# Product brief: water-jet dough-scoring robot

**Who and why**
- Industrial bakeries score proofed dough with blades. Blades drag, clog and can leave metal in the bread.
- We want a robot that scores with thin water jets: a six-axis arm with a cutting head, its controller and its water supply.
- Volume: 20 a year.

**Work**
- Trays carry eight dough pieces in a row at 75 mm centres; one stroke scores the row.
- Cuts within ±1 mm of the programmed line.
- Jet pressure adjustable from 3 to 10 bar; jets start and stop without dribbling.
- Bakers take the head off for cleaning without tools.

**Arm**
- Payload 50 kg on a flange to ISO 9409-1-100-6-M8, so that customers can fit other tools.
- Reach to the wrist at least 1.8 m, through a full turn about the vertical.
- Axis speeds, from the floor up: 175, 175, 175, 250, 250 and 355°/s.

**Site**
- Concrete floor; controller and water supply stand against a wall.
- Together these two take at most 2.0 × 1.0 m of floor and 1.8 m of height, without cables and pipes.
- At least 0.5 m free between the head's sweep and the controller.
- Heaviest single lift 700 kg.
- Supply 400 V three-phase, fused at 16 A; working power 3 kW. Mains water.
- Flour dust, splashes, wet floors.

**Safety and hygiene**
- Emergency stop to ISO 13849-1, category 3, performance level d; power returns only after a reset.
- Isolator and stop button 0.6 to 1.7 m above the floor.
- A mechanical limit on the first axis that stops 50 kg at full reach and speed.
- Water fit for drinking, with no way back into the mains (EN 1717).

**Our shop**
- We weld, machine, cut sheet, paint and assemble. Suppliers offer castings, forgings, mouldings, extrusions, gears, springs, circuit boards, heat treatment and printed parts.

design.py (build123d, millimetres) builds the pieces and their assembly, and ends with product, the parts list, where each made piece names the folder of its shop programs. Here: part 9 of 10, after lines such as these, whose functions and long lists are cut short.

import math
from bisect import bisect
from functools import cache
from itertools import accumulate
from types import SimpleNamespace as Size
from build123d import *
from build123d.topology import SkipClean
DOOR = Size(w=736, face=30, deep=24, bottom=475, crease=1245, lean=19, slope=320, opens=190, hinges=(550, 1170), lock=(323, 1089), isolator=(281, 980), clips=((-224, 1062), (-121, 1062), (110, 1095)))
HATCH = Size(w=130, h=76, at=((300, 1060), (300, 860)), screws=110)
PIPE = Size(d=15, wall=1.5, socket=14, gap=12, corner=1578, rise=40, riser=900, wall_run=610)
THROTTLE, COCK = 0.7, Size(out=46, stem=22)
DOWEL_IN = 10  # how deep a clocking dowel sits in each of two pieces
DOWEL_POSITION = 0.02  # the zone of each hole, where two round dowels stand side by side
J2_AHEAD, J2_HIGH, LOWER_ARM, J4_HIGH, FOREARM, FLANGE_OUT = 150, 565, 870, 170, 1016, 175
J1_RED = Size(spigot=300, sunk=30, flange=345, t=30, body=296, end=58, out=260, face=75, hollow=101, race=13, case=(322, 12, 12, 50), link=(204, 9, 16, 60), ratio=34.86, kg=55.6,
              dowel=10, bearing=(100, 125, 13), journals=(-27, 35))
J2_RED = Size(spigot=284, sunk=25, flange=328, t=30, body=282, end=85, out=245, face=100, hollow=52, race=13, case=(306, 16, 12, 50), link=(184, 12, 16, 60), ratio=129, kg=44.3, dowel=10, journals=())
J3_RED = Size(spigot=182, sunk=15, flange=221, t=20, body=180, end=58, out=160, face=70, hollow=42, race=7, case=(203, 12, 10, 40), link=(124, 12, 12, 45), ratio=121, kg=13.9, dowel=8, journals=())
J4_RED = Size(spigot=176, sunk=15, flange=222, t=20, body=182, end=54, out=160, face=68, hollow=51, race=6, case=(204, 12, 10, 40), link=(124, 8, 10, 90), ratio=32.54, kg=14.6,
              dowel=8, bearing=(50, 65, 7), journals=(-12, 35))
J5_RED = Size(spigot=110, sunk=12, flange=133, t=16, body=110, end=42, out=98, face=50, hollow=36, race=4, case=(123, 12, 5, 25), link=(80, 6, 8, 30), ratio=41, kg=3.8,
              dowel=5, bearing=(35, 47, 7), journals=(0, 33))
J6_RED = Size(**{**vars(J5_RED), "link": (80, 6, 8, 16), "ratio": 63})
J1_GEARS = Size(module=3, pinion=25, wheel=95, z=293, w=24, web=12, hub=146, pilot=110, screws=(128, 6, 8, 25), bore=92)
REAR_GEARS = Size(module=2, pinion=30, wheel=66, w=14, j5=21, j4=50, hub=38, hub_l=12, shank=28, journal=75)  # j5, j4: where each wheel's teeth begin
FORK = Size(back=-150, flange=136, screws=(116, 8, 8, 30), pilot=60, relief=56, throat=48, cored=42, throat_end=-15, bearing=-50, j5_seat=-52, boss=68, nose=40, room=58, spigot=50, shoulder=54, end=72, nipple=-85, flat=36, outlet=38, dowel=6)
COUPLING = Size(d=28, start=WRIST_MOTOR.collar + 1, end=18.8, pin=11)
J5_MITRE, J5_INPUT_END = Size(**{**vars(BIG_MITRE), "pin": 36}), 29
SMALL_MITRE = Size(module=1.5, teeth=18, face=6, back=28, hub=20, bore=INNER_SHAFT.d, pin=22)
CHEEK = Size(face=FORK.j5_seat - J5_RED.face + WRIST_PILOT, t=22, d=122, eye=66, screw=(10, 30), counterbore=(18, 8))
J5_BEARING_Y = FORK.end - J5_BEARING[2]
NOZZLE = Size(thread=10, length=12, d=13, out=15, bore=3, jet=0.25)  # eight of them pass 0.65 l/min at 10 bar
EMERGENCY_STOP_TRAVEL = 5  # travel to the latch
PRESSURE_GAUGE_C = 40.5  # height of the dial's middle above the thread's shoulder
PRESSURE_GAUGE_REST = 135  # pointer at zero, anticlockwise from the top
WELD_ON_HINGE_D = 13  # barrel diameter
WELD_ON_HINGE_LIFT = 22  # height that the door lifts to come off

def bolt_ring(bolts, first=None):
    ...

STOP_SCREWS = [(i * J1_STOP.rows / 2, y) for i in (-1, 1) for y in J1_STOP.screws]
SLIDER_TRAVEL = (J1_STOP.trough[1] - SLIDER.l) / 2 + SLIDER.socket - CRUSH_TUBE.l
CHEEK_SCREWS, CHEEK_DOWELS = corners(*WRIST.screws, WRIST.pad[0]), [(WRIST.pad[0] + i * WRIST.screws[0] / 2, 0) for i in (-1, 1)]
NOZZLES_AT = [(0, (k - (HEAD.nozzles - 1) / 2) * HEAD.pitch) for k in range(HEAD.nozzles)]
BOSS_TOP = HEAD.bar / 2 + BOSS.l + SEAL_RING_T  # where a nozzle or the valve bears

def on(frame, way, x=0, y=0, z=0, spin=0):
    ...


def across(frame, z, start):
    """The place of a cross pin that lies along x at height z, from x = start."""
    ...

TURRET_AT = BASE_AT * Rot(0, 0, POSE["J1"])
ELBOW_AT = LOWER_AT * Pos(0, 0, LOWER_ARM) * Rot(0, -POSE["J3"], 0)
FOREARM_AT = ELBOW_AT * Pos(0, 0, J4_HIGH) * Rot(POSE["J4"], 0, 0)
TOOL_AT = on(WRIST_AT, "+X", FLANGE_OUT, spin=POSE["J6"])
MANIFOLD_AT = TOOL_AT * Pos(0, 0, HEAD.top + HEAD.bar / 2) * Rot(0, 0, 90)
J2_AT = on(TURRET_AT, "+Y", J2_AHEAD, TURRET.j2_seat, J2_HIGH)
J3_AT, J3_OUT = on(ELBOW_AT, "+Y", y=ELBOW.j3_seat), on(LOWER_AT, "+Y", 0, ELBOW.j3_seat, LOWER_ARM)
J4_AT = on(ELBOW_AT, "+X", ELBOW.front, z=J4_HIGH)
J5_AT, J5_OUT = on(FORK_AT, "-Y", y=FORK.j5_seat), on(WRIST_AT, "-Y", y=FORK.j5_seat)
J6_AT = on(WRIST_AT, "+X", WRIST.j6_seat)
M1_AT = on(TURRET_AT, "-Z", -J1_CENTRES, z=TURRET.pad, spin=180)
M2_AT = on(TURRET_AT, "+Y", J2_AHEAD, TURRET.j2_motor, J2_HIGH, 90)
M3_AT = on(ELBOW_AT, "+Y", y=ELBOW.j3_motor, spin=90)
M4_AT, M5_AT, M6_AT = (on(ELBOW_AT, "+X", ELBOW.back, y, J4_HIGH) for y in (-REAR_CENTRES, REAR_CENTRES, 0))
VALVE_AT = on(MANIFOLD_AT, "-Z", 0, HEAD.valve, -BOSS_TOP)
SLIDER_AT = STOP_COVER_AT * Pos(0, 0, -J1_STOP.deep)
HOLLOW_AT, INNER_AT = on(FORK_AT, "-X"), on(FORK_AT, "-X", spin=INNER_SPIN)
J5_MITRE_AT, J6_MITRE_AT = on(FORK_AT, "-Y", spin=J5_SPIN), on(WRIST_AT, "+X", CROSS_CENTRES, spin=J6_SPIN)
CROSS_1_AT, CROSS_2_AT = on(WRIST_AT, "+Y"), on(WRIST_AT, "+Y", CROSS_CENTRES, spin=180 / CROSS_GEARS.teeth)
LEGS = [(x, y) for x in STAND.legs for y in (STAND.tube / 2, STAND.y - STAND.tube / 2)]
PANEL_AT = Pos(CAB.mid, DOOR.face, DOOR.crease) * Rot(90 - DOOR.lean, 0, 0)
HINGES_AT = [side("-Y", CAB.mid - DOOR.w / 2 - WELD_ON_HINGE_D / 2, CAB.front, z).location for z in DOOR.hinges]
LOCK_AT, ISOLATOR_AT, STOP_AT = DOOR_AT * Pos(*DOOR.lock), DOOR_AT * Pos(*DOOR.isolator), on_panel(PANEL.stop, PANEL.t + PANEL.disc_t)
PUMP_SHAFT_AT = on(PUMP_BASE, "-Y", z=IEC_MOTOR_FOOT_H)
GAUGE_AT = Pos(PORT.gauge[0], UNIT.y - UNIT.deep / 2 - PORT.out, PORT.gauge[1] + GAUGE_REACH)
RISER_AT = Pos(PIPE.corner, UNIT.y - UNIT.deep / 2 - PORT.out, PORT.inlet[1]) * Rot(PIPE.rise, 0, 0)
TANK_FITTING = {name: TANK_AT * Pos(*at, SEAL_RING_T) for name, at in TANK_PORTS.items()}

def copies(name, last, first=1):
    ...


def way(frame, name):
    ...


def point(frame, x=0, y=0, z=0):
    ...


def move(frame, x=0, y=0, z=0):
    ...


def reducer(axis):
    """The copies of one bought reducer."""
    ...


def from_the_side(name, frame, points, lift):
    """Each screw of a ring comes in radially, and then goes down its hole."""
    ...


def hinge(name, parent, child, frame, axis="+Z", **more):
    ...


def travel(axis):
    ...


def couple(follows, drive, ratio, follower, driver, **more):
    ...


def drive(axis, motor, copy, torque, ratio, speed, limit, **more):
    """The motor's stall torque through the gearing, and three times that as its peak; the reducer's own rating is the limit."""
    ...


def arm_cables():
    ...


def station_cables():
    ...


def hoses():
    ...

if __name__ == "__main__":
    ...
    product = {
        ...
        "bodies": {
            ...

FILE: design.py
            "second cross shaft": [
                "Cross shaft-2", "Cross shaft bearing inner ring-3", "Bearing spacer-2", "Cross shaft bearing inner ring-4", "Small mitre gear-3", "Small mitre pin-3",
            ],
            "flange": [
                "J6 reducer carrier-1", "Tool flange-1", *copies("J6 output screw", 6), "Tool dowel-1", "Head adapter-1", *copies("Adapter screw", 6), "Manifold-1",
                *copies("Manifold boss", 12), "Manifold cap-1", "Manifold cap-2", "Head stem-1", *copies("Nozzle seal", 12), *copies("Nozzle", 8), "Head valve-1",
                "Bleed valve-1", *copies("Manifold plug", 2), "Lock pin-1", *copies("J6 input bearing", 2), "J6 face ring-1", "Small output dowel-2",
            ],
            "J6 input": ["J6 reducer input-1", "Small mitre gear-4", "Small mitre pin-4"],
        },
        # The arm's screws are set with thread locker
        "joins": [
            *[[copy, "Long rail-1", "weld"] for copy in copies("Cross rail", 3)], ["Long rail-2", "Cross rail-1", "weld"], ["Long rail-2", "Cross rail-2", "weld"],
            ["Long rail-2", "Cross rail-3", "weld"], ["End rail-1", "Long rail-1", "weld"], ["End rail-2", "Long rail-1", "weld"], ["End rail-1", "Long rail-2", "weld"],
            ["End rail-2", "Long rail-2", "weld"], ["Leg-1", "Long rail-1", "weld"], ["Leg-2", "Long rail-2", "weld"], ["Leg-3", "Long rail-1", "weld"],
            ["Leg-4", "Long rail-2", "weld"], ["Leg-5", "Long rail-1", "weld"], ["Leg-6", "Long rail-2", "weld"], ["Foot plate-1", "Leg-1", "weld"],
            ["Foot plate-2", "Leg-2", "weld"], ["Foot plate-3", "Leg-3", "weld"], ["Foot plate-4", "Leg-4", "weld"], ["Foot plate-5", "Leg-5", "weld"],
            ["Foot plate-6", "Leg-6", "weld"], ["Seat plate-1", "Long rail-1", "weld"], ["Seat plate-2", "Long rail-2", "weld"], ["Seat plate-3", "Long rail-1", "weld"],
            ["Seat plate-4", "Long rail-2", "weld"], ["Seat plate-1", "Cross rail-3", "weld"], ["Seat plate-2", "Cross rail-3", "weld"],
            ["Seat plate-3", "End rail-2", "weld"], ["Seat plate-4", "End rail-2", "weld"], ["Cabinet lug-1", "Cross rail-1", "weld"],
            ["Cabinet lug-2", "Cross rail-1", "weld"], ["Cabinet lug-3", "Cross rail-2", "weld"], ["Cabinet lug-4", "Cross rail-2", "weld"],
            ["Plinth-1", "Cabinet floor-1", "weld"], ["Plinth-2", "Cabinet floor-1", "weld"], ["Wrapper-1", "Cabinet floor-1", "weld"],
            *[[copy, "Wrapper-1", "press"] for copy in copies("Clinch nut M5", 8)], *[[copy, "Wrapper-1", "press"] for copy in copies("Clinch nut M4", 5)],
            ["Partition-1", "Wrapper-1", "weld"], ["Partition-1", "Cabinet floor-1", "weld"], *[[copy, "Partition-1", "press"] for copy in copies("Clinch nut M5", 12, 9)],
            *[[copy, "Partition-1", "press"] for copy in copies("Clinch nut M4", 17, 6)], *[[copy, "Partition-1", "press"] for copy in copies("Clinch standoff", 8)],
            *[[copy, "Partition-1", "press"] for copy in copies("Earth stud", 9)], ["Earth stud-10", "Transformer-1", "press"], ["Front frame-1", "Wrapper-1", "weld"], ["Front frame-1", "Cabinet floor-1", "weld"],
            ["Lock ramp-1", "Front frame-1", "weld"], ["Hinge pin-1", "Front frame-1", "weld"], ["Hinge pin-2", "Front frame-1", "weld"], ["Roof-1", "Wrapper-1", "weld"],
            ["Roof-1", "Front frame-1", "weld"], ["Lifting bar-1", "Roof-1", "weld"], ["Lifting bar-1", "Wrapper-1", "weld"],
            *[["Power board-1", copy, "solder"] for copy in copies("Main power module", 2) + copies("Power module", 4)], ["Sink gasket-1", "Partition-1", "glue"],
            *[[copy, "Rear cover-1", "press"] for copy in copies("Clinch nut M5", 28, 13)],
            ["Earth stud-11", "Rear cover-1", "press"], ["Lower gasket-1", "Front frame-1", "glue"], ["Upper gasket-1", "Front frame-1", "glue"],
            ["Hinge top-1", "Door-1", "weld"], ["Hinge top-2", "Door-1", "weld"], *[[copy, "Door-1", "press"] for copy in copies("Clinch nut M4", 26, 18)],
            ["Earth stud-12", "Door-1", "press"], ["Pendant hook-1", "Operator panel-1", "weld"], ["Mode switch lock-1", "Mode switch-1", "snap"],
            ["Mode switch contacts-1", "Mode switch-1", "snap"], ["Lamp leads-1", "Lamp-1", "solder"], ["Lamp leads-2", "Lamp-2", "solder"],
            ["Fault lens-1", "Lamp-1", "press"], ["Power lens-1", "Lamp-2", "press"], ["Earth stud-13", "Tray-1", "press"],
            *[[copy, "Tray-1", "weld"] for copy in copies("Post", 4)], ["Foot plate-7", "Post-1", "weld"], ["Foot plate-8", "Post-2", "weld"],
            ["Foot plate-9", "Post-3", "weld"], ["Foot plate-10", "Post-4", "weld"], ["Top rail-1", "Post-1", "weld"], ["Top rail-1", "Post-2", "weld"],
            ["Top rail-2", "Post-3", "weld"], ["Top rail-2", "Post-4", "weld"], ["Rivet nut-1", "Post-1", "crimp"], ["Rivet nut-2", "Post-1", "crimp"],
            ["Rivet nut-3", "Post-1", "crimp"], ["Rivet nut-4", "Post-2", "crimp"], ["Rivet nut-5", "Post-2", "crimp"], ["Rivet nut-6", "Post-2", "crimp"],
            ["Rivet nut-7", "Top rail-1", "crimp"], ["Rivet nut-8", "Post-3", "crimp"], ["Rivet nut-9", "Post-3", "crimp"], ["Rivet nut-10", "Post-3", "crimp"],
            ["Rivet nut-11", "Post-4", "crimp"], ["Rivet nut-12", "Post-4", "crimp"], ["Rivet nut-13", "Post-4", "crimp"], ["Rivet nut-14", "Top rail-2", "crimp"],
            ["Rivet nut-15", "Post-4", "crimp"], ["Rivet nut-16", "Post-4", "crimp"], ["Rivet nut-17", "Post-4", "crimp"], ["Rivet nut-18", "Post-1", "crimp"],
            ["Rivet nut-19", "Post-1", "crimp"], ["Rivet nut-20", "Post-1", "crimp"], ["Rivet nut-21", "Post-2", "crimp"], ["Rivet nut-22", "Post-2", "crimp"],
            ["Rivet nut-23", "Post-2", "crimp"], ["Rivet nut-24", "Post-3", "crimp"], ["Rivet nut-25", "Post-3", "crimp"], ["Rivet nut-26", "Post-3", "crimp"],
            ["Tank shell-1", "Tray-1", "weld"], ["Tank front-1", "Tank shell-1", "weld"], ["Tank back-1", "Tank shell-1", "weld"], ["Unit lid-1", "Top rail-1", "weld"],
            ["Unit lid-1", "Top rail-2", "weld"], ["Levelling base-7", "Seat plate-1", "rests"], ["Levelling base-8", "Seat plate-2", "rests"],
            ["Levelling base-9", "Seat plate-3", "rests"], ["Levelling base-10", "Seat plate-4", "rests"], ["Tank lid-1", "Tank shell-1", "rests"], ["Standpipe-1", "Tank waste-1", "rests"],
            ["Gauge dial-1", "Gauge case-1", "press"], ["Filter dial-1", "Filter gauge-1", "press"], ["Filter dial-2", "Filter gauge-2", "press"],
            ["Inlet pipe-1", "Inlet elbow-1", "crimp"], ["Pipe elbow-1", "Inlet pipe-1", "crimp"],
            ["Riser-1", "Pipe elbow-1", "crimp"], ["Pipe elbow-2", "Riser-1", "crimp"], ["Wall pipe-1", "Pipe elbow-2", "crimp"], ["Pipe clip-1", "Wall pipe-1", "clamp"],
            ["Pipe clip-2", "Wall pipe-1", "clamp"], ["Hose adapter-1", "Wall pipe-1", "crimp"], ["Cable tube seal-1", "Turret-1", "press"],
            ["Cable tube-1", "Base-1", "press"], *[[copy, "Stop slider-1", "glue"] for copy in copies("Crush tube", 2)],
            ["Earth stud-14", "Connector plate-1", "press"], ["Earth stud-15", "Connector plate-1", "press"], ["Port bush-1", "Lower arm-1", "press"],
            ["Bundle clamp-1", "Loop guide-1", "press"], ["Bundle clamp-2", "Elbow bracket-1", "press"],
            ["Wide band-1", "Turret clamp-1", "clamp"], *[[band, plug, "clamp"] for band, plug in zip(copies("Clamp band", 4), copies("Port bush", 2) + copies("Bundle clamp", 2))],
            ["Port bush-2", "Lower arm-1", "press"], ["Steady bearing-1", "Hollow shaft-1", "press"], ["Rear hollow shaft-1", "Hollow shaft-1", "press"], ["Needle bearing cup-1", "Hollow shaft-1", "press"],
            ["Needle bearing cup-2", "Rear hollow shaft-1", "press"], ["Front shaft bearing inner ring-1", "Hollow shaft-1", "press"],
            ["Large mitre gear-1", "Hollow shaft-1", "press"], ["Mitre gear stud-1", "Large mitre gear-1", "press"], ["Mitre gear stud-2", "Large mitre gear-1", "press"],
            ["Mitre gear stud-1", "Hollow shaft-1", "press"], ["Mitre gear stud-2", "Hollow shaft-1", "press"], ["Small mitre pin-1", "Small mitre gear-1", "press"],
            ["Small mitre pin-1", "Inner shaft-1", "press"], ["Wrist fork-1", "Front shaft bearing outer ring-1", "press"], ["Shaft seal-1", "Bearing sleeve-1", "press"],
            ["Root seal-1", "Forearm-1", "press"], ["Needle bearing cup-3", "Hollow shaft-1", "press"],
            ["Rear shaft bearing inner ring-1", "Rear hollow shaft-1", "press"], ["Rear shaft bearing outer ring-1", "J4 reducer input-1", "press"],
            ["J4 wheel-1", "J4 reducer input-1", "press"], ["J5 wheel-1", "Rear hollow shaft-1", "press"], ["Wheel stud-1", "J5 wheel-1", "press"],
            ["Wheel stud-2", "J5 wheel-1", "press"], ["Wheel stud-1", "Rear hollow shaft-1", "press"], ["Wheel stud-2", "Rear hollow shaft-1", "press"],
            ["Coupling pin-1", "Coupling-1", "press"], ["Coupling pin-1", "Inner shaft-1", "press"], ["Large mitre pin-1", "Input mitre gear-1", "press"],
            ["Large mitre pin-1", "J5 reducer input-1", "press"], ["Wrist seal-1", "Wrist housing-1", "press"], ["Cheek dowel-1", "Wrist housing-1", "press"],
            ["Cheek dowel-2", "Wrist housing-1", "press"], ["Wrist bearing outer ring-1", "Wrist housing-1", "press"], ["Cross shaft bearing inner ring-1", "Cross shaft-1", "press"],
            ["Cross shaft bearing outer ring-1", "Wrist fork-1", "press"], ["Cross shaft bearing inner ring-2", "Cross shaft-1", "press"],
            ["Cross shaft bearing outer ring-2", "Wrist fork-1", "press"], ["Small mitre pin-2", "Small mitre gear-2", "press"],
            ["Small mitre pin-2", "Cross shaft-1", "press"], ["Cross shaft bearing inner ring-3", "Cross shaft-2", "press"],
            ["Cross shaft bearing outer ring-3", "Wrist housing-1", "press"], ["Cross shaft bearing inner ring-4", "Cross shaft-2", "press"],
            ["Cross shaft bearing outer ring-4", "Wrist housing-1", "press"], ["Small mitre pin-3", "Small mitre gear-3", "press"],
            ["Small mitre pin-3", "Cross shaft-2", "press"], ["Small mitre pin-4", "Small mitre gear-4", "press"], ["Small mitre pin-4", "J6 reducer input-1", "press"],
            ["Tool dowel-1", "Tool flange-1", "press"], *[[copy, "Manifold-1", "weld"] for copy in copies("Manifold boss", 10)], ["Manifold cap-1", "Manifold-1", "weld"],
            ["Manifold cap-2", "Manifold-1", "weld"], ["Head stem-1", "Manifold-1", "weld"], ["Lock pin-1", "Head adapter-1", "snap"],
            ["Manifold boss-11", "Manifold cap-1", "weld"], ["Manifold boss-12", "Manifold cap-2", "weld"], ["Pinion bearing inner ring-1", "J4 pinion-1", "press"],
            ["Pinion bearing inner ring-2", "J5 pinion-1", "press"], *[[copy, "Elbow casing-1", "press"] for copy in copies("Pinion bearing outer ring", 2)],
            *[[copy, "Floor plate-1", "press"] for copy in copies("Base dowel", 2)], ["Fork dowel-1", "Wrist fork-1", "press"],
            ["Large case dowel-1", "J1 reducer case-1", "press"], ["Large case dowel-2", "J2 reducer case-1", "press"], ["Middle case dowel-1", "J4 reducer case-1", "press"],
            ["Middle case dowel-2", "J3 reducer case-1", "press"], ["Small case dowel-1", "J5 reducer case-1", "press"], ["Small case dowel-2", "J6 reducer case-1", "press"],
            ["Large output dowel-1", "J1 reducer carrier-1", "press"], ["Large output dowel-2", "J2 reducer carrier-1", "press"], ["Middle output dowel-1", "Forearm-1", "press"],
            ["Middle output dowel-2", "J3 reducer carrier-1", "press"], ["Small output dowel-1", "J5 reducer carrier-1", "press"], ["Small output dowel-2", "J6 reducer carrier-1", "press"],
        ],

        "joints": [
            hinge("lock", "door", "lock", LOCK_AT, range=[0, 90], holds_by=["Lock barrel-1", "Lock plug-1"]),
            hinge("isolator", "door", "isolator", ISOLATOR_AT, range=[0, 90], holds_by=["Isolator switch-1", "Isolator knob-1"]),
            {**hinge("stop button", "door", "stop button", STOP_AT, "-Z", range=[0, EMERGENCY_STOP_TRAVEL], holds_by=["Stop button body-1", "Stop button head-1"]), "type": "slide"},
            hinge("door", "frame", "door", HINGES_AT[0] * Pos(0, 0, WELD_ON_HINGE_D / 2), "-Y", range=[0, DOOR.opens], after={"lock": 90}, holds_by="hand", lifts_off=True),
            hinge("gauge", "frame", "gauge", GAUGE_AT * Pos(0, 0, PRESSURE_GAUGE_C), "+Y", range=[0, 2 * PRESSURE_GAUGE_REST], holds_by="load"),
            hinge("drain cock", "frame", "drain cock", TANK_FITTING["drain"] * Pos(0, 0, COCK.stem), "+Y", range=[0, 90], holds_by=["Drain cock-1", "Drain cock handle-1"]),
            hinge("pump", "frame", "pump", PUMP_SHAFT_AT),
            # The ranges are each axis's own; the controller keeps J2 and J3 out of the poses where the wrist would meet turret or floor.
            hinge("J1", "frame", "turret", TURRET_AT, range=travel("J1")),
            hinge("J2", "turret", "lower arm", J2_AT, range=travel("J2")),
            hinge("J3", "lower arm", "elbow", J3_AT, "-Z", range=travel("J3")),
            hinge("J4", "elbow", "forearm", J4_AT, range=travel("J4")),
            hinge("J5", "forearm", "wrist", J5_AT, range=travel("J5")),
            hinge("J6", "wrist", "flange", J6_AT, range=travel("J6")),
            {**hinge("stop slider", "frame", "stop slider", SLIDER_AT, "+Y", range=[-SLIDER_TRAVEL, SLIDER_TRAVEL]), "type": "slide"},
            hinge("J1 input", "turret", "J1 input", TURRET_AT),
            hinge("J1 rotor", "turret", "J1 rotor", M1_AT, "-Z"),
            hinge("J2 rotor", "turret", "J2 rotor", M2_AT),
            hinge("J3 rotor", "elbow", "J3 rotor", M3_AT),
            hinge("J4 input", "elbow", "J4 input", J4_AT),
            hinge("J4 rotor", "elbow", "J4 rotor", M4_AT),
            hinge("J5 input", "forearm", "J5 input", J5_AT),
            hinge("J5 shaft", "forearm", "J5 shaft", HOLLOW_AT),
            # The wrist is a differential: J4 drags the J5 motor round, J5 the J6 motor. That share of a rotor's turn is a hinge of its own, at the motor's bearing
            hinge("J5 drag", "elbow", "J5 drag", M5_AT, "-Z"),
            hinge("J5 rotor", "J5 drag", "J5 rotor", M5_AT, "-Z"),
            hinge("J6 input", "wrist", "J6 input", J6_AT),
            hinge("second cross shaft", "wrist", "second cross shaft", CROSS_2_AT),
            hinge("first cross shaft", "wrist", "first cross shaft", CROSS_1_AT),
            hinge("J6 drag", "forearm", "J6 drag", M6_AT, "-Z"),
            hinge("J6 shaft", "J6 drag", "J6 shaft", M6_AT, "-Z"),
        ],
        "stops": [{"joint": "stop slider", "at": j * SLIDER_TRAVEL, "between": [f"Crush tube-{k}", "Base-1"]} for k, j in ((1, 1), (2, -1))],
        "followers": [{"joint": "stop slider", "between": ["Stop slider-1", "Turret-1"], "pushed": True}],
        "couples": [
            couple("J1 input", "J1", -J1_RED.ratio, "J1 reducer input-1", "J1 reducer carrier-1", unit=True),
            couple("J1 rotor", "J1 input", -J1_GEARS.wheel / J1_GEARS.pinion, "J1 pinion-1", "J1 wheel-1"),
            couple("J2 rotor", "J2", J2_RED.ratio, "J2 reducer input-1", "J2 reducer carrier-1", unit=True),
            couple("J3 rotor", "J3", J3_RED.ratio, "J3 reducer input-1", "J3 reducer carrier-1", unit=True),
            couple("J4 input", "J4", J4_RED.ratio, "J4 reducer input-1", "J4 reducer carrier-1", unit=True),
            couple("J4 rotor", "J4 input", -REAR_GEARS.wheel / REAR_GEARS.pinion, "J4 pinion-1", "J4 wheel-1"),
            couple("J5 input", "J5", J5_RED.ratio, "J5 reducer input-1", "J5 reducer carrier-1", unit=True),
            couple("J5 shaft", "J5 input", -1, "Large mitre gear-1", "Input mitre gear-1"),
            couple("J5 drag", "J4", REAR_GEARS.wheel / REAR_GEARS.pinion, "J5 pinion-1", "J5 wheel-1"),
            couple("J5 rotor", "J5 shaft", -REAR_GEARS.wheel / REAR_GEARS.pinion, "J5 pinion-1", "J5 wheel-1"),
            couple("J6 input", "J6", J6_RED.ratio, "J6 reducer input-1", "J6 reducer carrier-1", unit=True),
            couple("second cross shaft", "J6 input", -1, "Small mitre gear-3", "Small mitre gear-4"),
            couple("first cross shaft", "second cross shaft", -1, "Cross shaft-1", "Cross shaft-2"),
            couple("J6 drag", "J5", 1, "Small mitre gear-1", "Small mitre gear-2"),
            couple("J6 shaft", "first cross shaft", -1, "Small mitre gear-1", "Small mitre gear-2"),
        ],
        "drives": [
            drive("J1", "Main motor", 1, 30, J1_RED.ratio * J1_GEARS.wheel / J1_GEARS.pinion, 175, 1960),
            drive("J2", "Main motor", 2, 30, J2_RED.ratio, 175, 3136),
            drive("J3", "Elbow motor", 1, 12, J3_RED.ratio, 175, 1225),
            drive("J4", "Wrist motor", 1, 4, J4_RED.ratio * REAR_GEARS.wheel / REAR_GEARS.pinion, 250, 490),
            drive("J5", "Wrist motor", 2, 4, J5_RED.ratio * REAR_GEARS.wheel / REAR_GEARS.pinion, 250, 245, **{"with": "J4"}),
            drive("J6", "Wrist motor", 3, 4, J6_RED.ratio, 355, 245, **{"with": "J5"}),  # this motor turns with J4 as well
        ],
        "tools": [{"on": "Tool flange-1", "at": point(TOOL_AT), "payload_kg": 50}],
        "show": [
            {"move": {"J1": -35, "J2": 22, "J3": 14, "J5": 8, "J6": 35}, "seconds": 1.2},
            {"move": {"J1": -5, "J2": 8, "J3": -2, "J4": 20, "J5": 10, "J6": 5}, "seconds": 1.2, "steady": True},
            {"move": {"J1": -30, "J2": 30, "J3": 30, "J4": -20, "J5": 0, "J6": 120}, "seconds": 1},
            {"move": {"J1": 5, "J2": 12, "J3": 3, "J4": -20, "J5": 9, "J6": 85}, "seconds": 1.2, "steady": True},
            {"move": {"J1": -90, "J2": -15, "J3": 10, "J4": 0, "J5": -25, "J6": -250}, "seconds": 1.4},
        ],
        "tolerances": {"Wrist fork": {"features": [{"at": [0, J5_BEARING_Y, FORK.spigot / 2], "size": "h7", "ra": 0.8}]},  # the seat of the wrist's support bearing
                       # Two round dowels keep the cheek's pilot in line with that bearing; each pair of holes is reamed in one set-up.
                       "Wrist housing": {"features": [{"at": [x, CHEEK.face + DOWEL_IN / 2, 0], "size": "H7", "position": DOWEL_POSITION} for x, _ in CHEEK_DOWELS]},
                       "Wrist cheek": {"features": [{"at": [x, 0, DOWEL_IN / 2], "size": "H7", "position": DOWEL_POSITION} for x, _ in CHEEK_DOWELS]}},
        "stands": False,
        # Only the floor plate is anchored, and only bracket and clips are screwed to the wall; feet, crate and floor covers stand loose on the floor
        "mounted": ["Floor plate-1", *copies("Floor cover", 2), *copies("Levelling base", len(LEGS)), "Crate-1", "Filter bracket-1", *copies("Pipe clip", 2)],
        # 400 V 3~ 11 A: mains cable, isolator, breaker, transformer (10.8 A).
        # 200 V 3~ 20 A: transformer, secondary breaker, both stop contactors in series; behind them the rectifier (100 A), and the starter of the pump (0.37 kW, 2 A).
        # 283 V DC link, 25 A, and 60 A for the 0.4 s of a ramp: link board, power board, chopper and braking resistor.
        # A relay, fed from the link, bridges its charging resistor. Above 380 V the link board signals the control board, which fires the chopper; one cable of three cores carries both signals.
        # J1 and J2: 36 A rms at stall, 92 A rms and 130 A crest at the peak; 200 A modules, cores of 6 mm2, a robot cable and 40 A poles of their own.
        # J3: 15 A, 54 A crest, cores of 2.5 mm2. J4 to J6: 5 A, 20 A crest, cores of 1 mm2. 75 A modules, the second robot cable, 16 A poles. Each orange cable has an earth core to its motor's frame.
        # 90 V 3 A: transformer's fused rectifier, both contactors' auxiliary contacts, control board's brake relay and varistor, a pair in each power cable, two cores of each orange cable.
        # The robot connector has 6 phases and the brakes of J1 and J2 on 4 of its 10 A poles. The upper axes connector uses 16 of its 18 poles: 12 phases, a pair for J3's brake, and a pair that the wrist's three share.
        # Earth: each power cable has its own core, from its own stud in the cabinet by its connector's earth contact to its own stud in the base.
        # The transformer's frame, its 200 V star point and the common return of its outlets are bonded to the cabinet: a fault to earth draws some 400 A and trips the secondary breaker, or blows an outlet's fuse.
        # 230 V 2 A: transformer's fused outlet to the two fans and the 24 V supply. 24 V 6.5 A: main, stop and control boards, lamps, the contactors' coils, the pendant.
        # 5 V 1 A: control board to the six encoders by the robot signal cable and the black cables; the cells in the base keep their count.
        # Each channel of the stop board runs through the door's stop button, the pendant's, and by the mode key through the fence or the pendant's enabling switch, to a force-guided relay that holds itself in.
        # One channel switches plus and the other minus, so that a short between them blows the board's fuse; the transformer's thermostat feeds both relays.
        # After a stop only a reset starts them: the door's reset button, or with the key at teach the pendant's. It acts as it is let go, and only if the feedback loop
        # through both contactors' mirror contacts and both relays' break contacts is closed. One cable brings that loop and the safe 24 V to the main board, which lights the fault lamp unless just one of them is live.
        # A stop drops both contactors, and so servos, brakes and pump, and the 24 V that feeds the head's valve (4 W) and the starter's coil. The main board only switches their other lead, the coil's by way of the level switch.
        # Key switch, buttons, tray sensor and the pendant's CAN pair go to the main board. Fence, teach pendant, tray sensor and conveyor belong to the cell: their cables end at the wall.
        # Water: of the pump's 2 l/min, the nozzles take 0.65 at 10 bar and the return's throttle 0.65; the regulator spills the rest to the tank, and sets 3 to 10 bar.
        # With the fine filter blocked, the relief valve on the pump's head spills all of it at 13 bar, where it is seen. Bled once, the head stays full behind the nozzles' check valves.
        "cables": [*station_cables(), *arm_cables(), *hoses()],
        # The mass is an estimate: arm 570 kg, floor plate 115, floor covers 28, controller 182, water unit 65, stand 25, head and fittings 10.
        "spec": {"grams": 995000, "volts": 400, "watts": 3000, "mates": [["Tool flange-1", "PCD 100"]],
                 "flows": [{"of": "water", "bar": 10, "in": point(VALVE_AT * Pos(0, 0, 28)), "out": point(MANIFOLD_AT * Pos(*NOZZLES_AT[0], BOSS_TOP + 5)), "bore": NOZZLE.bore}]},
        # The lock's plug and cam are fitted with the door open
        "order": [
            {"group": "stand", "steps": [
                {"put": ["Long rail-1"]},
                {"put": [*copies("Cross rail", 3)], "from": [0, 1, 0], "travel": 30},
                {"put": ["Long rail-2"], "from": [0, 1, 0], "travel": 30},
                {"put": ["End rail-1", "End rail-2"], "from": [0, 0, 1], "travel": 60},
                {"put": [*copies("Leg", 6)], "from": [0, 0, -1], "travel": 30},
                {"put": [*copies("Foot plate", 6)], "from": [0, 0, -1], "travel": 20},
                {"put": [*copies("Seat plate", 4)], "from": [0, 0, 1], "travel": 20},
                {"put": [*copies("Cabinet lug", 4)], "from": [0, 0, 1], "travel": 20},
                {"put": [*copies("Foot nut", 6)], "from": [0, 0, -1], "travel": 12},
                {"put": [*copies("Levelling stud", 6), *copies("Levelling base", 6)], "from": [0, 0, -1], "travel": 90},
            ]},
            {"put": ["@stand"]},
            {"group": "controller", "steps": [
                {"put": ["Cabinet floor-1"]},
                {"put": ["Plinth-1", "Plinth-2"], "from": [0, 0, -1], "travel": 20},
                {"group": "wrapper", "steps": [
                    {"put": ["Wrapper-1"]},
                    {"put": [*copies("Clinch nut M5", 8)], "from": [0, -1, 0], "travel": 8},
                    {"put": [*copies("Clinch nut M4", 5)], "from": [1, 0, 0], "travel": 8},
                ]},
                {"put": ["@wrapper"], "from": [0, 0, 1], "travel": 30},
                {"group": "partition", "steps": [
                    {"put": ["Partition-1"]},
                    {"put": [*copies("Clinch nut M5", 12, 9)], "from": [0, 1, 0], "travel": 8},
                    {"put": [*copies("Clinch nut M4", 15, 6)], "from": [0, 1, 0], "travel": 8},
                    {"put": ["Clinch nut M4-16", "Clinch nut M4-17"], "from": [0, -1, 0], "travel": 8},
                    {"put": [*copies("Clinch standoff", 8)], "from": [0, 1, 0], "travel": 18},
                    {"put": [*copies("Earth stud", 5)], "from": [0, 1, 0], "travel": 20},
                    {"put": [*copies("Earth stud", 9, 6)], "from": [0, -1, 0], "travel": 20},
                    {"put": [*copies("Earth tag", 5)], "from": [0, -1, 0], "travel": 18},
                    {"put": [*copies("Earth tag", 9, 6)], "from": [0, 1, 0], "travel": 18},
                    {"put": [*copies("Earth nut", 5)], "from": [0, -1, 0], "travel": 18},
                    {"put": [*copies("Earth nut", 9, 6)], "from": [0, 1, 0], "travel": 18},
                ]},
                {"put": ["@partition"], "from": [0, 0, 1], "travel": 1100},
                {"put": ["Front frame-1"], "from": [0, -1, 0], "travel": 30},
                {"put": ["Lock ramp-1"], "from": [0, -1, 0], "travel": 20},
                {"put": ["Hinge pin-1", "Hinge pin-2"], "from": [0, -1, 0], "travel": 20},
                {"group": "roof", "steps": [
                    {"put": ["Roof-1"]},
                    {"put": ["Lifting bar-1"], "from": [0, 0, -1], "travel": 20},
                ]},
                {"put": ["@roof"], "from": [0, 0, 1], "travel": 30},
                {"put": ["Eye bolt-1", "Eye bolt-2"], "from": [0, 0, 1], "travel": 30},
                {"put": ["Left grommet-1", "Right grommet-1", "Top grommet-1"], "from": [0, -1, 0], "travel": 400},
                {"group": "transformer", "steps": [
                    {"put": ["Transformer-1"]},
                    {"put": ["Earth stud-10"], "from": [0, -1, 0], "travel": 20},
                    {"put": ["Earth tag-10"], "from": [0, 1, 0], "travel": 18},
                    {"put": ["Earth nut-10"], "from": [0, 1, 0], "travel": 18},
                ]},
                {"put": ["@transformer"], "path": [[0, 0, 40], [0, 300, 0]]},
                {"put": [*copies("Transformer screw", 4)], "from": [0, 0, -1], "travel": 17},
                {"put": ["Braking resistor-1"], "from": [0, 1, 0], "travel": 260},
                {"put": ["Gear screw-1", "Gear screw-2"], "from": [0, 1, 0], "travel": 13},
                {"group": "amplifier", "steps": [
                    {"put": ["Heat sink-1"]},
                    {"put": [*copies("Main power module", 2), *copies("Power module", 4)], "from": [0, -1, 0], "travel": 20},
                    {"put": [*copies("Module screw", 12)], "from": [0, -1, 0], "travel": 15},
                    {"put": ["Rectifier-1"], "from": [0, -1, 0], "travel": 20},
                    {"put": ["Rectifier screw-1", "Rectifier screw-2"], "from": [0, -1, 0], "travel": 21},
                    {"put": [*copies("Short standoff", 6)], "from": [0, -1, 0], "travel": 12},
                    {"put": ["Power board-1"], "from": [0, -1, 0], "travel": 20},
                    {"put": [*copies("Middle standoff", 6)], "from": [0, -1, 0], "travel": 12},
                    {"put": ["Link board-1"], "from": [0, -1, 0], "travel": 20},
                    {"put": [*copies("Long standoff", 6)], "from": [0, -1, 0], "travel": 12},
                    {"put": ["Control board-1"], "from": [0, -1, 0], "travel": 20},
                    {"put": [*copies("Gear screw", 8, 3)], "from": [0, -1, 0], "travel": 13},
                ]},
                {"put": ["@amplifier"], "from": [0, -1, 0], "travel": 450},
                {"put": [*copies("Heat sink screw", 4)], "from": [0, -1, 0], "travel": 21},
                {"put": ["Sink gasket-1"], "from": [0, -1, 0], "travel": 450},
                {"put": ["Main board-1"], "from": [0, -1, 0], "travel": 400},
                {"put": ["Stop board-1"], "from": [0, -1, 0], "travel": 400},
                {"put": [*copies("Gear screw", 16, 9)], "from": [0, -1, 0], "travel": 13},
                {"put": ["Power supply-1", "Power supply cover-1"], "from": [0, -1, 0], "travel": 400},
                {"put": [*copies("Supply screw", 4)], "from": [0, 1, 0], "travel": 9},
                {"put": ["Circuit breaker-1"], "from": [0, -1, 0], "travel": 400},
                {"put": ["Contactor-1", "Contactor-2"], "from": [0, -1, 0], "travel": 400},
                {"put": ["Pump starter-1"], "from": [0, -1, 0], "travel": 400},
                {"put": ["Secondary breaker-1"], "from": [0, -1, 0], "travel": 400},
                {"put": [*copies("Gear screw", 26, 17)], "from": [0, -1, 0], "travel": 13},
                {"put": [*copies("Gland", 6), *copies("Gland seal", 6), *copies("Gland dome", 6)], "from": [-1, 0, 0], "travel": 20},
                {"put": ["Gland-7", "Gland seal-7", "Gland dome-7"], "from": [1, 0, 0], "travel": 20},
                {"put": [*copies("Gland nut", 6)], "path": [[70, 0, 0], [0, -400, 0]]},
                {"put": ["Gland nut-7"], "path": [[-70, 0, 0], [0, -400, 0]]},
                {"group": "rear cover", "steps": [
                    {"put": ["Rear cover-1"]},
                    {"put": [*copies("Clinch nut M5", 28, 13)], "from": [0, -1, 0], "travel": 8},
                    {"put": ["Earth stud-11"], "from": [0, 1, 0], "travel": 20},
                    {"put": ["Earth tag-11"], "from": [0, -1, 0], "travel": 18},
                    {"put": ["Earth nut-11"], "from": [0, -1, 0], "travel": 18},
                    {"put": ["Fan-1", "Fan-2", "Fan rotor-1", "Fan rotor-2", "Fan leads-1", "Fan leads-2"], "from": [0, -1, 0], "travel": 20},
                    {"put": [*copies("Air hood", 6)], "from": [0, 1, 0], "travel": 20},
                    {"put": [*copies("Fan screw", 8)], "from": [0, 1, 0], "travel": 18},
                    {"put": [*copies("Hood screw", 16)], "from": [0, 1, 0], "travel": 15},
                ]},
                {"put": ["@rear cover"], "from": [0, 1, 0], "travel": 60},
                {"put": [*copies("Cap screw", 8)], "from": [0, 1, 0], "travel": 15},
                {"put": ["Lower gasket-1"], "from": [0, -1, 0], "travel": 20},
                {"put": ["Upper gasket-1"], "from": way(PANEL_AT, "+Z"), "travel": 20},
                {"put": ["Hinge ring-1", "Hinge ring-2"], "from": [0, 0, 1], "travel": 28},
                {"group": "door", "steps": [
                    {"put": ["Door-1"]},
                    {"put": ["Hinge top-1", "Hinge top-2"], "from": [-1, 0, 0], "travel": 20},
                    {"put": [*copies("Clinch nut M4", 26, 18)], "from": way(PANEL_AT, "-Z"), "travel": 8},
                    {"put": ["Earth stud-12"], "from": way(PANEL_AT, "+Z"), "travel": 20},
                    {"put": ["Earth tag-12"], "from": way(PANEL_AT, "-Z"), "travel": 18},
                    {"put": ["Earth nut-12"], "from": way(PANEL_AT, "-Z"), "travel": 18},
                    {"group": "operator panel", "steps": [
                        {"put": ["Operator panel-1"]},
                        {"put": ["Pendant hook-1"], "from": way(PANEL_AT, "+Z"), "travel": 15},
                    ]},
                    {"put": ["@operator panel"], "from": way(PANEL_AT, "+Z"), "travel": 20},
                    {"put": ["Bright plate-1"], "from": way(PANEL_AT, "+Z"), "travel": 20},
                    {"put": ["Meter blank-1"], "from": way(PANEL_AT, "+Z"), "travel": 20},
                    {"put": [*copies("Panel screw", 9)], "from": way(PANEL_AT, "+Z"), "travel": 15},
                    {"put": ["Card cover-1"], "from": way(PANEL_AT, "+Z"), "travel": 20},
                    {"put": ["Card cover screw-1", "Card cover screw-2"], "from": way(PANEL_AT, "-Z"), "travel": 18},
                    {"put": ["Mode switch-1", "Mode switch lock-1"], "from": way(PANEL_AT, "+Z"), "travel": 25},
                    {"put": ["Mode switch nut-1"], "from": way(PANEL_AT, "-Z"), "travel": 25},
                    {"put": ["Mode switch contacts-1"], "from": way(PANEL_AT, "-Z"), "travel": 15},
                    {"put": ["Push button-1", "Push button-2", "Reset lens-1", "Start lens-1"], "from": way(PANEL_AT, "+Z"), "travel": 40},
                    {"put": ["Push button nut-1", "Push button nut-2"], "from": way(PANEL_AT, "-Z"), "travel": 40},
                    {"put": ["Lamp-1", "Lamp-2", "Lamp leads-1", "Lamp leads-2", "Fault lens-1", "Power lens-1"], "from": way(PANEL_AT, "+Z"), "travel": 50},
                    {"put": ["Lamp nut-1", "Lamp nut-2"], "from": way(PANEL_AT, "-Z"), "travel": 50},
                    {"put": ["Stop disc-1"], "from": way(PANEL_AT, "+Z"), "travel": 10},
                    {"put": ["Stop button body-1", "Stop button head-1"], "from": way(PANEL_AT, "+Z"), "travel": 25},
                    {"put": ["Stop button nut-1"], "from": way(PANEL_AT, "-Z"), "travel": 20},
                    {"put": ["Stop button contacts-1"], "from": way(PANEL_AT, "-Z"), "travel": 15},
                    {"put": ["Isolator plate-1", "Isolator knob-1"], "from": [0, -1, 0], "travel": 50},
                    {"put": ["Isolator switch-1"], "from": [0, 1, 0], "travel": 50},
                    {"put": ["Lock barrel-1"], "from": [0, -1, 0], "travel": 40},
                    {"put": ["Lock nut-1"], "from": [0, 1, 0], "travel": 35},
                    {"put": [*copies("Cable saddle", 3)], "from": [0, 1, 0], "travel": 20},
                    {"put": [*copies("Saddle screw", 3)], "from": [0, -1, 0], "travel": 17},
                ]},
                {"put": ["@door"], "path": [[0, 0, WELD_ON_HINGE_LIFT + 2], [0, -200, 0]]},
                {"put": ["Lock plug-1"], "path": [[0, 45, 0], [-665, 0, 0], [0, 208, HATCH.at[0][1] - DOOR.lock[1]], [-150, 0, 0]]},
                {"put": ["Hatch-1", "Hatch-2"], "from": [-1, 0, 0], "travel": 20},
                {"put": [*copies("Hatch screw", 5)], "from": [-1, 0, 0], "travel": 13},
            ]},
            {"put": ["@controller"], "from": [0, 0, 1], "travel": 60},
            {"put": [*copies("Cabinet screw", 4)], "from": [0, 0, -1], "travel": 25},
            {"group": "water unit", "steps": [
                {"put": ["Tray-1"]},
                {"put": ["Earth stud-13"], "from": [0, 0, -1], "travel": 20},
                {"put": ["Earth tag-13"], "from": [0, 0, 1], "travel": 18},
                {"put": ["Earth nut-13"], "from": [0, 0, 1], "travel": 18},
                {"put": [*copies("Post", 4)], "from": [0, 0, 1], "travel": 220},
                {"put": [*copies("Foot plate", 10, 7)], "from": [0, 0, -1], "travel": 20},
                {"put": ["Top rail-1", "Top rail-2"], "from": [0, 0, 1], "travel": 60},
                {"put": [*copies("Rivet nut", 7)], "from": [0, -1, 0], "travel": 15},
                {"put": [*copies("Rivet nut", 14, 8)], "from": [0, 1, 0], "travel": 15},
                {"put": [*copies("Rivet nut", 20, 15)], "from": [-1, 0, 0], "travel": 15},
                {"put": [*copies("Rivet nut", 26, 21)], "from": [1, 0, 0], "travel": 15},
                {"group": "tank", "steps": [
                    {"put": ["Tank shell-1"]},
                    {"put": ["Tank front-1"], "from": [0, -1, 0], "travel": 20},
                    {"put": ["Tank back-1"], "from": [0, 1, 0], "travel": 20},
                ]},
                {"put": ["@tank"], "path": [[0, 0, 110], [0, 400, 0]]},
                {"put": ["Unit lid-1"], "from": [0, 0, 1], "travel": 20},
                {"put": [*copies("Foot nut", 10, 7)], "from": [0, 0, -1], "travel": 12},
                {"put": [*copies("Levelling stud", 10, 7), *copies("Levelling base", 10, 7)], "from": [0, 0, -1], "travel": 90},
                {"put": [*copies("Union", 4)], "from": [0, -1, 0], "travel": 25},
                {"put": [*copies("Tank seal", 5)], "path": [[0, -25, 0], [0, 0, 110], [0, -400, 0]]},
                {"put": ["Union-5", "Union-6", "Level switch-1"], "path": [[0, -25, 0], [0, 0, 110], [0, -400, 0]]},
                {"put": ["Throttle union-1"], "path": [[0, -25, 0], [0, 0, 110], [0, -400, 0]]},
                {"put": ["Drain cock-1", "Drain cock handle-1"], "path": [[0, -25, 0], [0, 0, 110], [0, -400, 0]]},
                {"put": ["Blanking plug-1"], "from": [0, -1, 0], "travel": 25},
                {"put": ["Gauge elbow-1"], "from": [0, -1, 0], "travel": 25},
                {"put": ["Inlet elbow-1"], "from": [0, -1, 0], "travel": 25},
                {"put": ["Waste seal-1"], "path": [[0, 0, 260], [0, 400, 0]]},
                {"put": ["Tank waste-1"], "path": [[0, 0, 260], [0, 400, 0]]},
                {"put": ["Waste nut-1"], "from": [0, 0, -1], "travel": 35},
                {"put": ["Standpipe-1"], "path": [[0, 0, 260], [0, 400, 0]]},
                {"put": ["Float valve-1"], "path": [[0, 25, 0], [0, 0, 150], [0, 300, 0]]},
                {"put": [*copies("Bulkhead nut", 7)], "path": [[0, 25, 0], [0, 0, 80], [0, -100, 0]]},
                {"put": [*copies("Bulkhead nut", 12, 8)], "path": [[0, 25, 0], [0, 0, 260], [0, -450, 0]]},
                {"put": ["Bulkhead nut-13"], "path": [[0, -400, 0]]},
                {"put": ["Tank lid-1"], "path": [[0, 0, 30], [0, 400, 0]]},
                {"put": ["Pump motor-1", "Pump motor cowl-1", "Pump motor shaft-1"], "path": [[0, 0, 110], [0, 450, 0]]},
                {"put": ["Motor nut-1", "Motor nut-2"], "from": [-1, 0, 0], "travel": 30},
                {"put": ["Motor nut-3", "Motor nut-4"], "from": [1, 0, 0], "travel": 30},
                {"put": [*copies("Motor bolt", 4)], "from": [0, 0, -1], "travel": 25},
                {"put": ["Pump-1", "Pump crank-1"], "path": [[0, -40, 0], [0, 0, 110], [0, -300, 0]]},
                {"put": ["Pump screw-1", "Pump screw-2"], "from": [0, 0, -1], "travel": 21},
                {"put": ["Relief valve-1"], "path": [[-20, 0, 0], [0, 0, 110], [0, -300, 0]]},
                {"put": ["Fine filter-1"], "path": [[0, 0, 110], [0, -300, 0]]},
                {"put": ["Regulator-1"], "path": [[0, 0, 110], [0, -300, 0]]},
                {"put": ["Line unit screw-1", "Line unit screw-2"], "from": [0, 0, -1], "travel": 17},
                {"put": ["Grommet-1"], "from": [0, 0, -1], "travel": 20},
                {"put": ["End panel-1"], "path": [[0, -5, 0], [0, 0, 600]]},
                {"put": ["End panel-2"], "from": [0, 1, 0], "travel": 20},
                {"put": ["Side panel-1"], "from": [-1, 0, 0], "travel": 20},
                {"put": ["Side panel-2"], "from": [1, 0, 0], "travel": 20},
                {"put": [*copies("Unit screw", 7)], "from": [0, -1, 0], "travel": 21},
                {"put": [*copies("Unit screw", 14, 8)], "from": [0, 1, 0], "travel": 21},
                {"put": [*copies("Unit screw", 20, 15)], "from": [-1, 0, 0], "travel": 21},
                {"put": [*copies("Unit screw", 26, 21)], "from": [1, 0, 0], "travel": 21},
                {"put": ["Gauge stem-1", "Gauge case-1", "Gauge dial-1", "Gauge pointer-1"], "from": [0, 0, 1], "travel": 20},
            ]},
            {"put": ["@water unit"], "from": [0, 0, 1], "travel": 60},
            {"put": ["Inlet pipe-1"], "from": [1, 0, 0], "travel": 20},
            {"put": ["Pipe elbow-1"], "from": [1, 0, 0], "travel": 20},
            {"put": ["Riser-1"], "from": way(on(RISER_AT, "+Y", y=PIPE.gap), "+Z"), "travel": 20},
            {"put": ["Pipe elbow-2"], "path": [move(RISER_AT, y=20)]},
            {"put": ["Wall pipe-1"], "from": [1, 0, 0], "travel": 20},
            {"put": ["Pipe clip-1", "Pipe clip-2"], "from": [1, 0, 0], "travel": 600},
            {"put": ["Hose adapter-1"], "from": [1, 0, 0], "travel": 20},
            {"group": "wall filter", "steps": [
                {"put": ["Filter head-1", "Filter bowl-1"]},
                {"put": ["Filter bracket-1"], "from": [0, 0, 1], "travel": 20},
                {"put": ["Filter screw-1", "Filter screw-2"], "from": [0, 0, 1], "travel": 21},
                {"put": ["Filter cross-1"], "from": [1, 0, 0], "travel": 15},
                {"put": ["Filter gauge-1", "Filter dial-1"], "from": [0, 0, 1], "travel": 20},
                {"put": ["Filter gauge-2", "Filter dial-2"], "from": [0, 0, 1], "travel": 20},
            ]},
            {"put": ["@wall filter"], "from": [0, 0, 1], "travel": 60},
            {"put": ["Crate-1"], "from": [0, -1, 0], "travel": 650},
            {"group": "arm", "steps": [
                {"put": ["Floor plate-1"]},
                {"put": [*copies("Base dowel", 2)], "from": [0, 0, 1], "travel": 25},
                {"group": "first axis", "steps": [
                    {"put": ["Turret-1"]},
                    {"put": ["Arm eye-5"], "from": [0, 0, 1], "travel": 35},
                    {"put": ["Cable tube seal-1"], "from": [0, 0, -1], "travel": 170},
                    {"group": "J1 gearing", "steps": [
                        {"put": reducer("J1")},  # dowels are pressed into each reducer while it lies bare on the anvil
                        {"put": ["Large case dowel-1", "Large output dowel-1"], "from": [0, 0, -1], "travel": 45},
                        {"put": ["J1 wheel-1"], "from": [0, 0, 1], "travel": 30},
                        {"put": [*copies("J1 wheel screw", 6)], "from": [0, 0, 1], "travel": 30},
                    ]},
                    {"put": ["@J1 gearing"], "from": [0, 0, -1], "travel": 150},
                    {"put": [*copies("J1 case screw", 12)], "from": [0, 0, -1], "travel": 55},
                    {"group": "foot", "steps": [
                        {"put": ["Base-1"]},
                        {"put": ["Cable tube-1"], "from": [0, 0, 1], "travel": 40},
                        {"put": [*copies("Arm eye", 4)], "from": [0, 0, 1], "travel": 35},
                        {"group": "stop slider", "steps": [
                            {"put": ["Stop slider-1"]},
                            {"put": ["Crush tube-1"], "from": way(SLIDER_AT, "+Y"), "travel": 10},
                            {"put": ["Crush tube-2"], "from": way(SLIDER_AT, "-Y"), "travel": 10},
                        ]},
                        {"put": ["@stop slider"], "from": [0, 0, 1], "travel": 55},
                        {"put": ["Stop cover-1"], "from": [0, 0, 1], "travel": 50},
                        {"put": [*copies("Stop cover screw", len(STOP_SCREWS))], "from": [0, 0, 1], "travel": 35},
                    ]},
                    {"put": ["@foot"], "from": [0, 0, -1], "travel": 220},
                    {"put": [*copies("J1 output screw", 9)], "from": [0, 0, -1], "travel": 65},
                ]},
                {"put": ["@first axis"], "from": [0, 0, 1], "travel": 60},
                {"put": [*copies("Base bolt", 4)], "from": [0, 0, 1], "travel": 60},
                {"group": "connector plate", "steps": [
                    {"put": ["Connector plate-1"]},
                    {"put": ["Earth stud-14", "Earth stud-15"], "from": [0, 1, 0], "travel": 20},
                    {"put": ["Earth tag-14", "Earth tag-15"], "from": [0, -1, 0], "travel": 18},
                    {"put": ["Earth nut-14", "Earth nut-15"], "from": [0, -1, 0], "travel": 18},
                    {"put": ["Hose tee-1"], "from": [0, 1, 0], "travel": 25},
                    {"put": ["Bulkhead nut-14"], "from": [0, -1, 0], "travel": 25},
                ]},
                {"put": ["@connector plate"], "from": [0, 1, 0], "travel": 30},
                {"put": [*copies("Connector plate screw", 4)], "from": [0, 1, 0], "travel": 17},
                {"put": ["Signal connector-1", "Upper axes connector-1", "Robot connector-1"], "from": [0, 1, 0], "travel": 30},
                {"put": ["Battery box-1"], "from": [0, 1, 0], "travel": 30},
                {"put": [*copies("Connector screw", 14)], "from": [0, 1, 0], "travel": 13},
                {"put": ["Main motor ring-1"], "from": [0, 0, 1], "travel": 15},
                {"group": "J1 drive", "steps": [
                    {"put": ["Main motor stator-1", "Main motor rotor-1", "Main motor bearing-1", "Main motor brake-1", "Main motor encoder-1"]},
                    {"put": ["J1 pinion-1"], "from": [0, 0, -1], "travel": 60},
                    {"put": ["Large end washer-1"], "from": [0, 0, -1], "travel": 70},
                    {"put": ["Large pinion screw-1"], "from": [0, 0, -1], "travel": 85},
                ]},
                {"put": ["@J1 drive"], "from": [0, 0, 1], "travel": 100},
                {"put": ["Cable bracket-1"], "from": [1, 0, 0], "travel": 280},
                {"put": ["Cable bracket-2"], "from": [-1, 0, 0], "travel": 280},
                {"put": [*copies("Main motor screw", 4)], "from": [0, 0, 1], "travel": 45},
                {"put": ["Turret clamp-1"], "path": [[0, 0, 12], move(TURRET_AT, y=-280)]},
                {"put": ["Wide band-1"], "path": [[0, 0, 16], move(TURRET_AT, y=-280)]},
                {"group": "J2 gearing", "steps": [
                    {"put": reducer("J2")},
                    {"put": ["Large case dowel-2", "Large output dowel-2"], "from": [1, 0, 0], "travel": 45},
                ]},
                {"put": ["@J2 gearing"], "from": [1, 0, 0], "travel": 140},
                {"put": [*copies("J2 case screw", 16)], "from": [1, 0, 0], "travel": 55},
                {"put": ["Main motor ring-2"], "from": [-1, 0, 0], "travel": 15},
                {"put": ["Main motor stator-2", "Main motor rotor-2", "Main motor bearing-2", "Main motor brake-2", "Main motor encoder-2"], "from": [-1, 0, 0], "travel": 80},
                {"put": [*copies("Main motor screw", 8, 5)], "from": [-1, 0, 0], "travel": 45},
                {"put": ["Large pinion screw-2"], "from": [1, 0, 0], "travel": 220},
                {"put": ["Grease nipple-1", "Grease nipple-2", "Grease plug-1"], "from": [-1, 0, 0], "travel": 12},
                {"put": ["Grease plug-2"], "from": [1, 0, 0], "travel": 12},
                {"put": ["Lower arm-1"], "from": [1, 0, 0], "travel": 30},
                {"put": ["Port bush-1", "Port bush-2"], "from": [0, 1, 0], "travel": 25},
                {"put": [*copies("Clamp band", 2)], "from": [0, 1, 0], "travel": 20},
                {"put": [*copies("J2 output screw", 12)], "from": [1, 0, 0], "travel": 65},
                {"group": "upper arm", "steps": [
                    {"group": "forearm", "steps": [
                        {"group": "drive shafts", "steps": [
                            {"put": ["Hollow shaft-1"]},
                            {"put": ["Steady bearing-1"], "from": way(FOREARM_AT, "-X"), "travel": 50},
                            {"put": ["Rear hollow shaft-1"], "from": way(FOREARM_AT, "-X"), "travel": 35},
                            {"put": ["Needle bearing cup-3", "Needle bearing needles-3"], "from": way(FOREARM_AT, "+X"), "travel": 50},
                            {"put": ["Needle bearing cup-1", "Needle bearing needles-1"], "from": way(FOREARM_AT, "+X"), "travel": 15},
                            {"put": ["Needle bearing cup-2", "Needle bearing needles-2"], "from": way(FOREARM_AT, "-X"), "travel": 15},
                            {"put": ["Front shaft bearing inner ring-1", "Front shaft bearing outer ring-1"], "from": way(FOREARM_AT, "+X"), "travel": 45},
                            {"put": ["Large mitre gear-1"], "from": way(FOREARM_AT, "+X"), "travel": 30},
                            {"put": ["Mitre gear stud-1"], "from": [1, 0, 0], "travel": 16},
                            {"put": ["Mitre gear stud-2"], "from": [-1, 0, 0], "travel": 16},
                            {"group": "inner shaft", "steps": [
                                {"put": ["Inner shaft-1"]},
                                {"put": ["Small mitre gear-1"], "from": way(FOREARM_AT, "+X"), "travel": 25},
                                {"put": ["Small mitre pin-1"], "from": way(across(INNER_AT, SMALL_MITRE.pin, -10), "-Z"), "travel": 28},
                                {"put": ["Thrust bearing shaft washer-1", "Thrust bearing housing washer-1"], "from": way(FOREARM_AT, "-X"), "travel": 1000},
                            ]},
                            {"put": ["@inner shaft"], "from": way(FOREARM_AT, "+X"), "travel": 1010},
                        ]},
                        {"put": ["@drive shafts"]},
                        {"put": ["Wrist fork-1"], "from": way(FOREARM_AT, "+X"), "travel": 160},
                        {"group": "bearing sleeve", "steps": [
                            {"put": ["Bearing sleeve-1"]},
                            {"put": ["Shaft seal-1"], "from": way(FOREARM_AT, "-X"), "travel": 12},
                        ]},
                        {"put": ["@bearing sleeve"], "from": way(FOREARM_AT, "-X"), "travel": 960},

                        {"put": ["Fork ring-1", "Fork dowel-1"], "from": way(FOREARM_AT, "-X"), "travel": 900},
                        {"put": ["Forearm-1"], "from": way(FOREARM_AT, "-X"), "travel": 900},
                        *from_the_side("Fork screw", on(FOREARM_AT, "+X"), bolt_ring(FORK.screws), -35),
                        {"put": ["Root seal-1"], "from": way(FOREARM_AT, "-X"), "travel": 230},
                    {"put": ["Middle output dowel-1"], "from": way(FOREARM_AT, "-X"), "travel": 25},
                        {"put": reducer("J4"), "from": way(FOREARM_AT, "-X"), "travel": 230},
                        {"put": [*copies("Bonded seal", 8)], "from": way(FOREARM_AT, "-X"), "travel": 20},
                        {"put": [*copies("J4 output screw", 8)], "from": way(FOREARM_AT, "-X"), "travel": 95},
                        {"put": ["Middle case dowel-1"], "from": way(FOREARM_AT, "-X"), "travel": 35},
                        {"put": ["Rear shaft bearing inner ring-1", "Rear shaft bearing outer ring-1"], "from": way(FOREARM_AT, "-X"), "travel": 90},
                        {"put": ["J4 wheel-1"], "from": way(FOREARM_AT, "-X"), "travel": 70},
                        {"put": ["Wheel spacer-1"], "from": way(FOREARM_AT, "-X"), "travel": 70},
                        {"put": ["J5 wheel-1"], "from": way(FOREARM_AT, "-X"), "travel": 50},
                        {"put": ["Wheel stud-1"], "from": [1, 0, 0], "travel": 18},
                        {"put": ["Wheel stud-2"], "from": [-1, 0, 0], "travel": 18},
                        {"put": ["Thrust washer-1"], "from": way(FOREARM_AT, "-X"), "travel": 25},
                        {"put": ["End shim-1"], "from": way(FOREARM_AT, "-X"), "travel": 25},
                        {"put": ["Coupling-1"], "from": way(FOREARM_AT, "-X"), "travel": 25},
                        {"put": ["Coupling pin-1"], "from": way(across(INNER_AT, FOREARM - COUPLING.pin, -12), "-Z"), "travel": 32},
                    ]},
                    {"put": ["@forearm"]},
                    {"put": ["Elbow casing-1"], "from": way(FOREARM_AT, "-X"), "travel": 200},
                    *from_the_side("J4 case screw", J4_AT, bolt_ring(J4_RED.case), 40),
                    {"put": [*copies("Wrist motor ring", 3)], "from": way(FOREARM_AT, "-X"), "travel": 15},
                    {"group": "J4 drive", "steps": [
                        {"put": ["Wrist motor stator-1", "Wrist motor rotor-1", "Wrist motor bearing-1", "Wrist motor brake-1", "Wrist motor encoder-1"]},
                        {"put": ["J4 pinion-1"], "from": way(FOREARM_AT, "+X"), "travel": 60},
                        {"put": ["Pinion bearing inner ring-1", "Pinion bearing outer ring-1"], "from": way(FOREARM_AT, "+X"), "travel": 15},
                        {"put": ["Small end washer-1"], "from": way(FOREARM_AT, "+X"), "travel": 90},
                        {"put": ["Small pinion screw-1"], "from": way(FOREARM_AT, "+X"), "travel": 100},
                    ]},
                    {"put": ["@J4 drive"], "from": way(FOREARM_AT, "-X"), "travel": 125},
                    {"put": [*copies("Wrist motor screw", 4)], "from": way(FOREARM_AT, "-X"), "travel": 25},
                    {"group": "J5 drive", "steps": [
                        {"put": ["Wrist motor stator-2", "Wrist motor rotor-2", "Wrist motor bearing-2", "Wrist motor brake-2", "Wrist motor encoder-2"]},
                        {"put": ["J5 pinion-1"], "from": way(FOREARM_AT, "+X"), "travel": 60},
                        {"put": ["Pinion bearing inner ring-2", "Pinion bearing outer ring-2"], "from": way(FOREARM_AT, "+X"), "travel": 15},
                        {"put": ["Small end washer-2"], "from": way(FOREARM_AT, "+X"), "travel": 90},
                        {"put": ["Small pinion screw-2"], "from": way(FOREARM_AT, "+X"), "travel": 100},
                    ]},
                    {"put": ["@J5 drive"], "from": way(FOREARM_AT, "-X"), "travel": 125},
                    {"put": [*copies("Wrist motor screw", 8, 5)], "from": way(FOREARM_AT, "-X"), "travel": 25},
                    {"put": ["Wrist motor stator-3", "Wrist motor rotor-3", "Wrist motor bearing-3", "Wrist motor brake-3", "Wrist motor encoder-3"], "from": way(FOREARM_AT, "-X"), "travel": 40},
                    {"put": [*copies("Wrist motor screw", 12, 9)], "from": way(FOREARM_AT, "-X"), "travel": 25},
                    {"group": "J3 gearing", "steps": [
                        {"put": reducer("J3")},
                        {"put": ["Middle case dowel-2", "Middle output dowel-2"], "from": [1, 0, 0], "travel": 35},
                    ]},
                    {"put": ["@J3 gearing"], "from": [1, 0, 0], "travel": 170},
                    {"put": [*copies("J3 case screw", 10)], "from": [1, 0, 0], "travel": 45},
                    {"put": ["Loop guide-1"], "from": [1, 0, 0], "travel": 60},
                    {"put": [*copies("Guide screw", 2)], "from": [1, 0, 0], "travel": 50},
                    {"put": ["Elbow motor ring-1", "Elbow bracket-1"], "from": [-1, 0, 0], "travel": 15},
                    {"put": ["Elbow bracket screw-1", "Elbow bracket screw-2"], "from": [-1, 0, 0], "travel": 25},
                    {"put": ["Bundle clamp-1"], "from": way(ELBOW_AT, "-X"), "travel": 15},
                    {"put": ["Clamp band-3"], "from": way(ELBOW_AT, "-X"), "travel": 20},
                    {"put": ["Bundle clamp-2"], "from": [1, 0, 0], "travel": 15},
                    {"put": ["Clamp band-4"], "from": [1, 0, 0], "travel": 20},
                    {"put": ["Elbow motor stator-1", "Elbow motor rotor-1", "Elbow motor bearing-1", "Elbow motor brake-1", "Elbow motor encoder-1"], "from": [-1, 0, 0], "travel": 70},
                    {"put": [*copies("Elbow motor screw", 4)], "from": [-1, 0, 0], "travel": 35},
                    {"put": ["Large pinion screw-3"], "from": [1, 0, 0], "travel": 220},
                    {"put": ["Grease nipple-3", "Grease plug-3"], "from": [-1, 0, 0], "travel": 12},
                    {"put": ["Grease nipple-4", "Grease plug-4"], "from": way(FOREARM_AT, "+Z"), "travel": 12},
                    {"group": "J5 gearing", "steps": [
                        {"put": reducer("J5")},
                        {"put": ["Small case dowel-1", "Small output dowel-1"], "from": [-1, 0, 0], "travel": 30},
                        {"put": ["Input mitre gear-1"], "from": [1, 0, 0], "travel": 30},
                        {"put": ["Large mitre pin-1"], "from": way(across(J5_MITRE_AT, J5_MITRE.pin, -15), "-Z"), "travel": 38},
                    ]},
                    {"put": ["@J5 gearing"], "from": [-1, 0, 0], "travel": 60},
                    {"put": [*copies("J5 case screw", 12)], "from": [-1, 0, 0], "travel": 30},
                    {"put": ["Wrist housing-1"], "from": [1, 0, 0], "travel": 190},
                    {"put": ["Wrist seal-1"], "from": [1, 0, 0], "travel": 40},
                    {"put": ["Cheek dowel-1", "Cheek dowel-2"], "from": [-1, 0, 0], "travel": 24},
                    {"put": ["Wrist cheek-1"], "from": [-1, 0, 0], "travel": 25},
                    {"put": [*copies("J5 output screw", 6)], "from": [-1, 0, 0], "travel": 35},
                    {"put": [*copies("Cheek screw", 4)], "from": [-1, 0, 0], "travel": 35},
                    {"put": ["Wrist bearing inner ring-1", "Wrist bearing outer ring-1"], "from": [1, 0, 0], "travel": 30},
                    {"group": "first cross shaft", "steps": [
                        {"put": ["Cross shaft-1"]},
                        {"put": ["Cross shaft bearing inner ring-1", "Cross shaft bearing outer ring-1"], "from": [-1, 0, 0], "travel": 70},
                        {"put": ["Bearing spacer-1"], "from": [-1, 0, 0], "travel": 60},
                        {"put": ["Outer spacer-1"], "from": [-1, 0, 0], "travel": 60},
                        {"put": ["Cross shaft bearing inner ring-2", "Cross shaft bearing outer ring-2"], "from": [-1, 0, 0], "travel": 35},
                        {"put": ["Small mitre gear-2"], "from": [-1, 0, 0], "travel": 25},
                        {"put": ["Small mitre pin-2"], "from": [0, 0, 1], "travel": 28},
                    ]},
                    {"put": ["@first cross shaft"], "from": [1, 0, 0], "travel": 95},
                    {"group": "second cross shaft", "steps": [
                        {"put": ["Cross shaft-2"]},
                        {"put": ["Cross shaft bearing inner ring-3", "Cross shaft bearing outer ring-3"], "from": [-1, 0, 0], "travel": 70},
                        {"put": ["Bearing spacer-2"], "from": [-1, 0, 0], "travel": 60},
                        {"put": ["Outer spacer-2"], "from": [-1, 0, 0], "travel": 60},
                        {"put": ["Cross shaft bearing inner ring-4", "Cross shaft bearing outer ring-4"], "from": [-1, 0, 0], "travel": 35},
                        {"put": ["Small mitre gear-3"], "from": [-1, 0, 0], "travel": 25},
                        {"put": ["Small mitre pin-3"], "from": way(across(CROSS_2_AT, SMALL_MITRE.pin, -10), "-Z"), "travel": 28},
                    ]},
                    {"put": ["@second cross shaft"], "from": [1, 0, 0], "travel": 95},
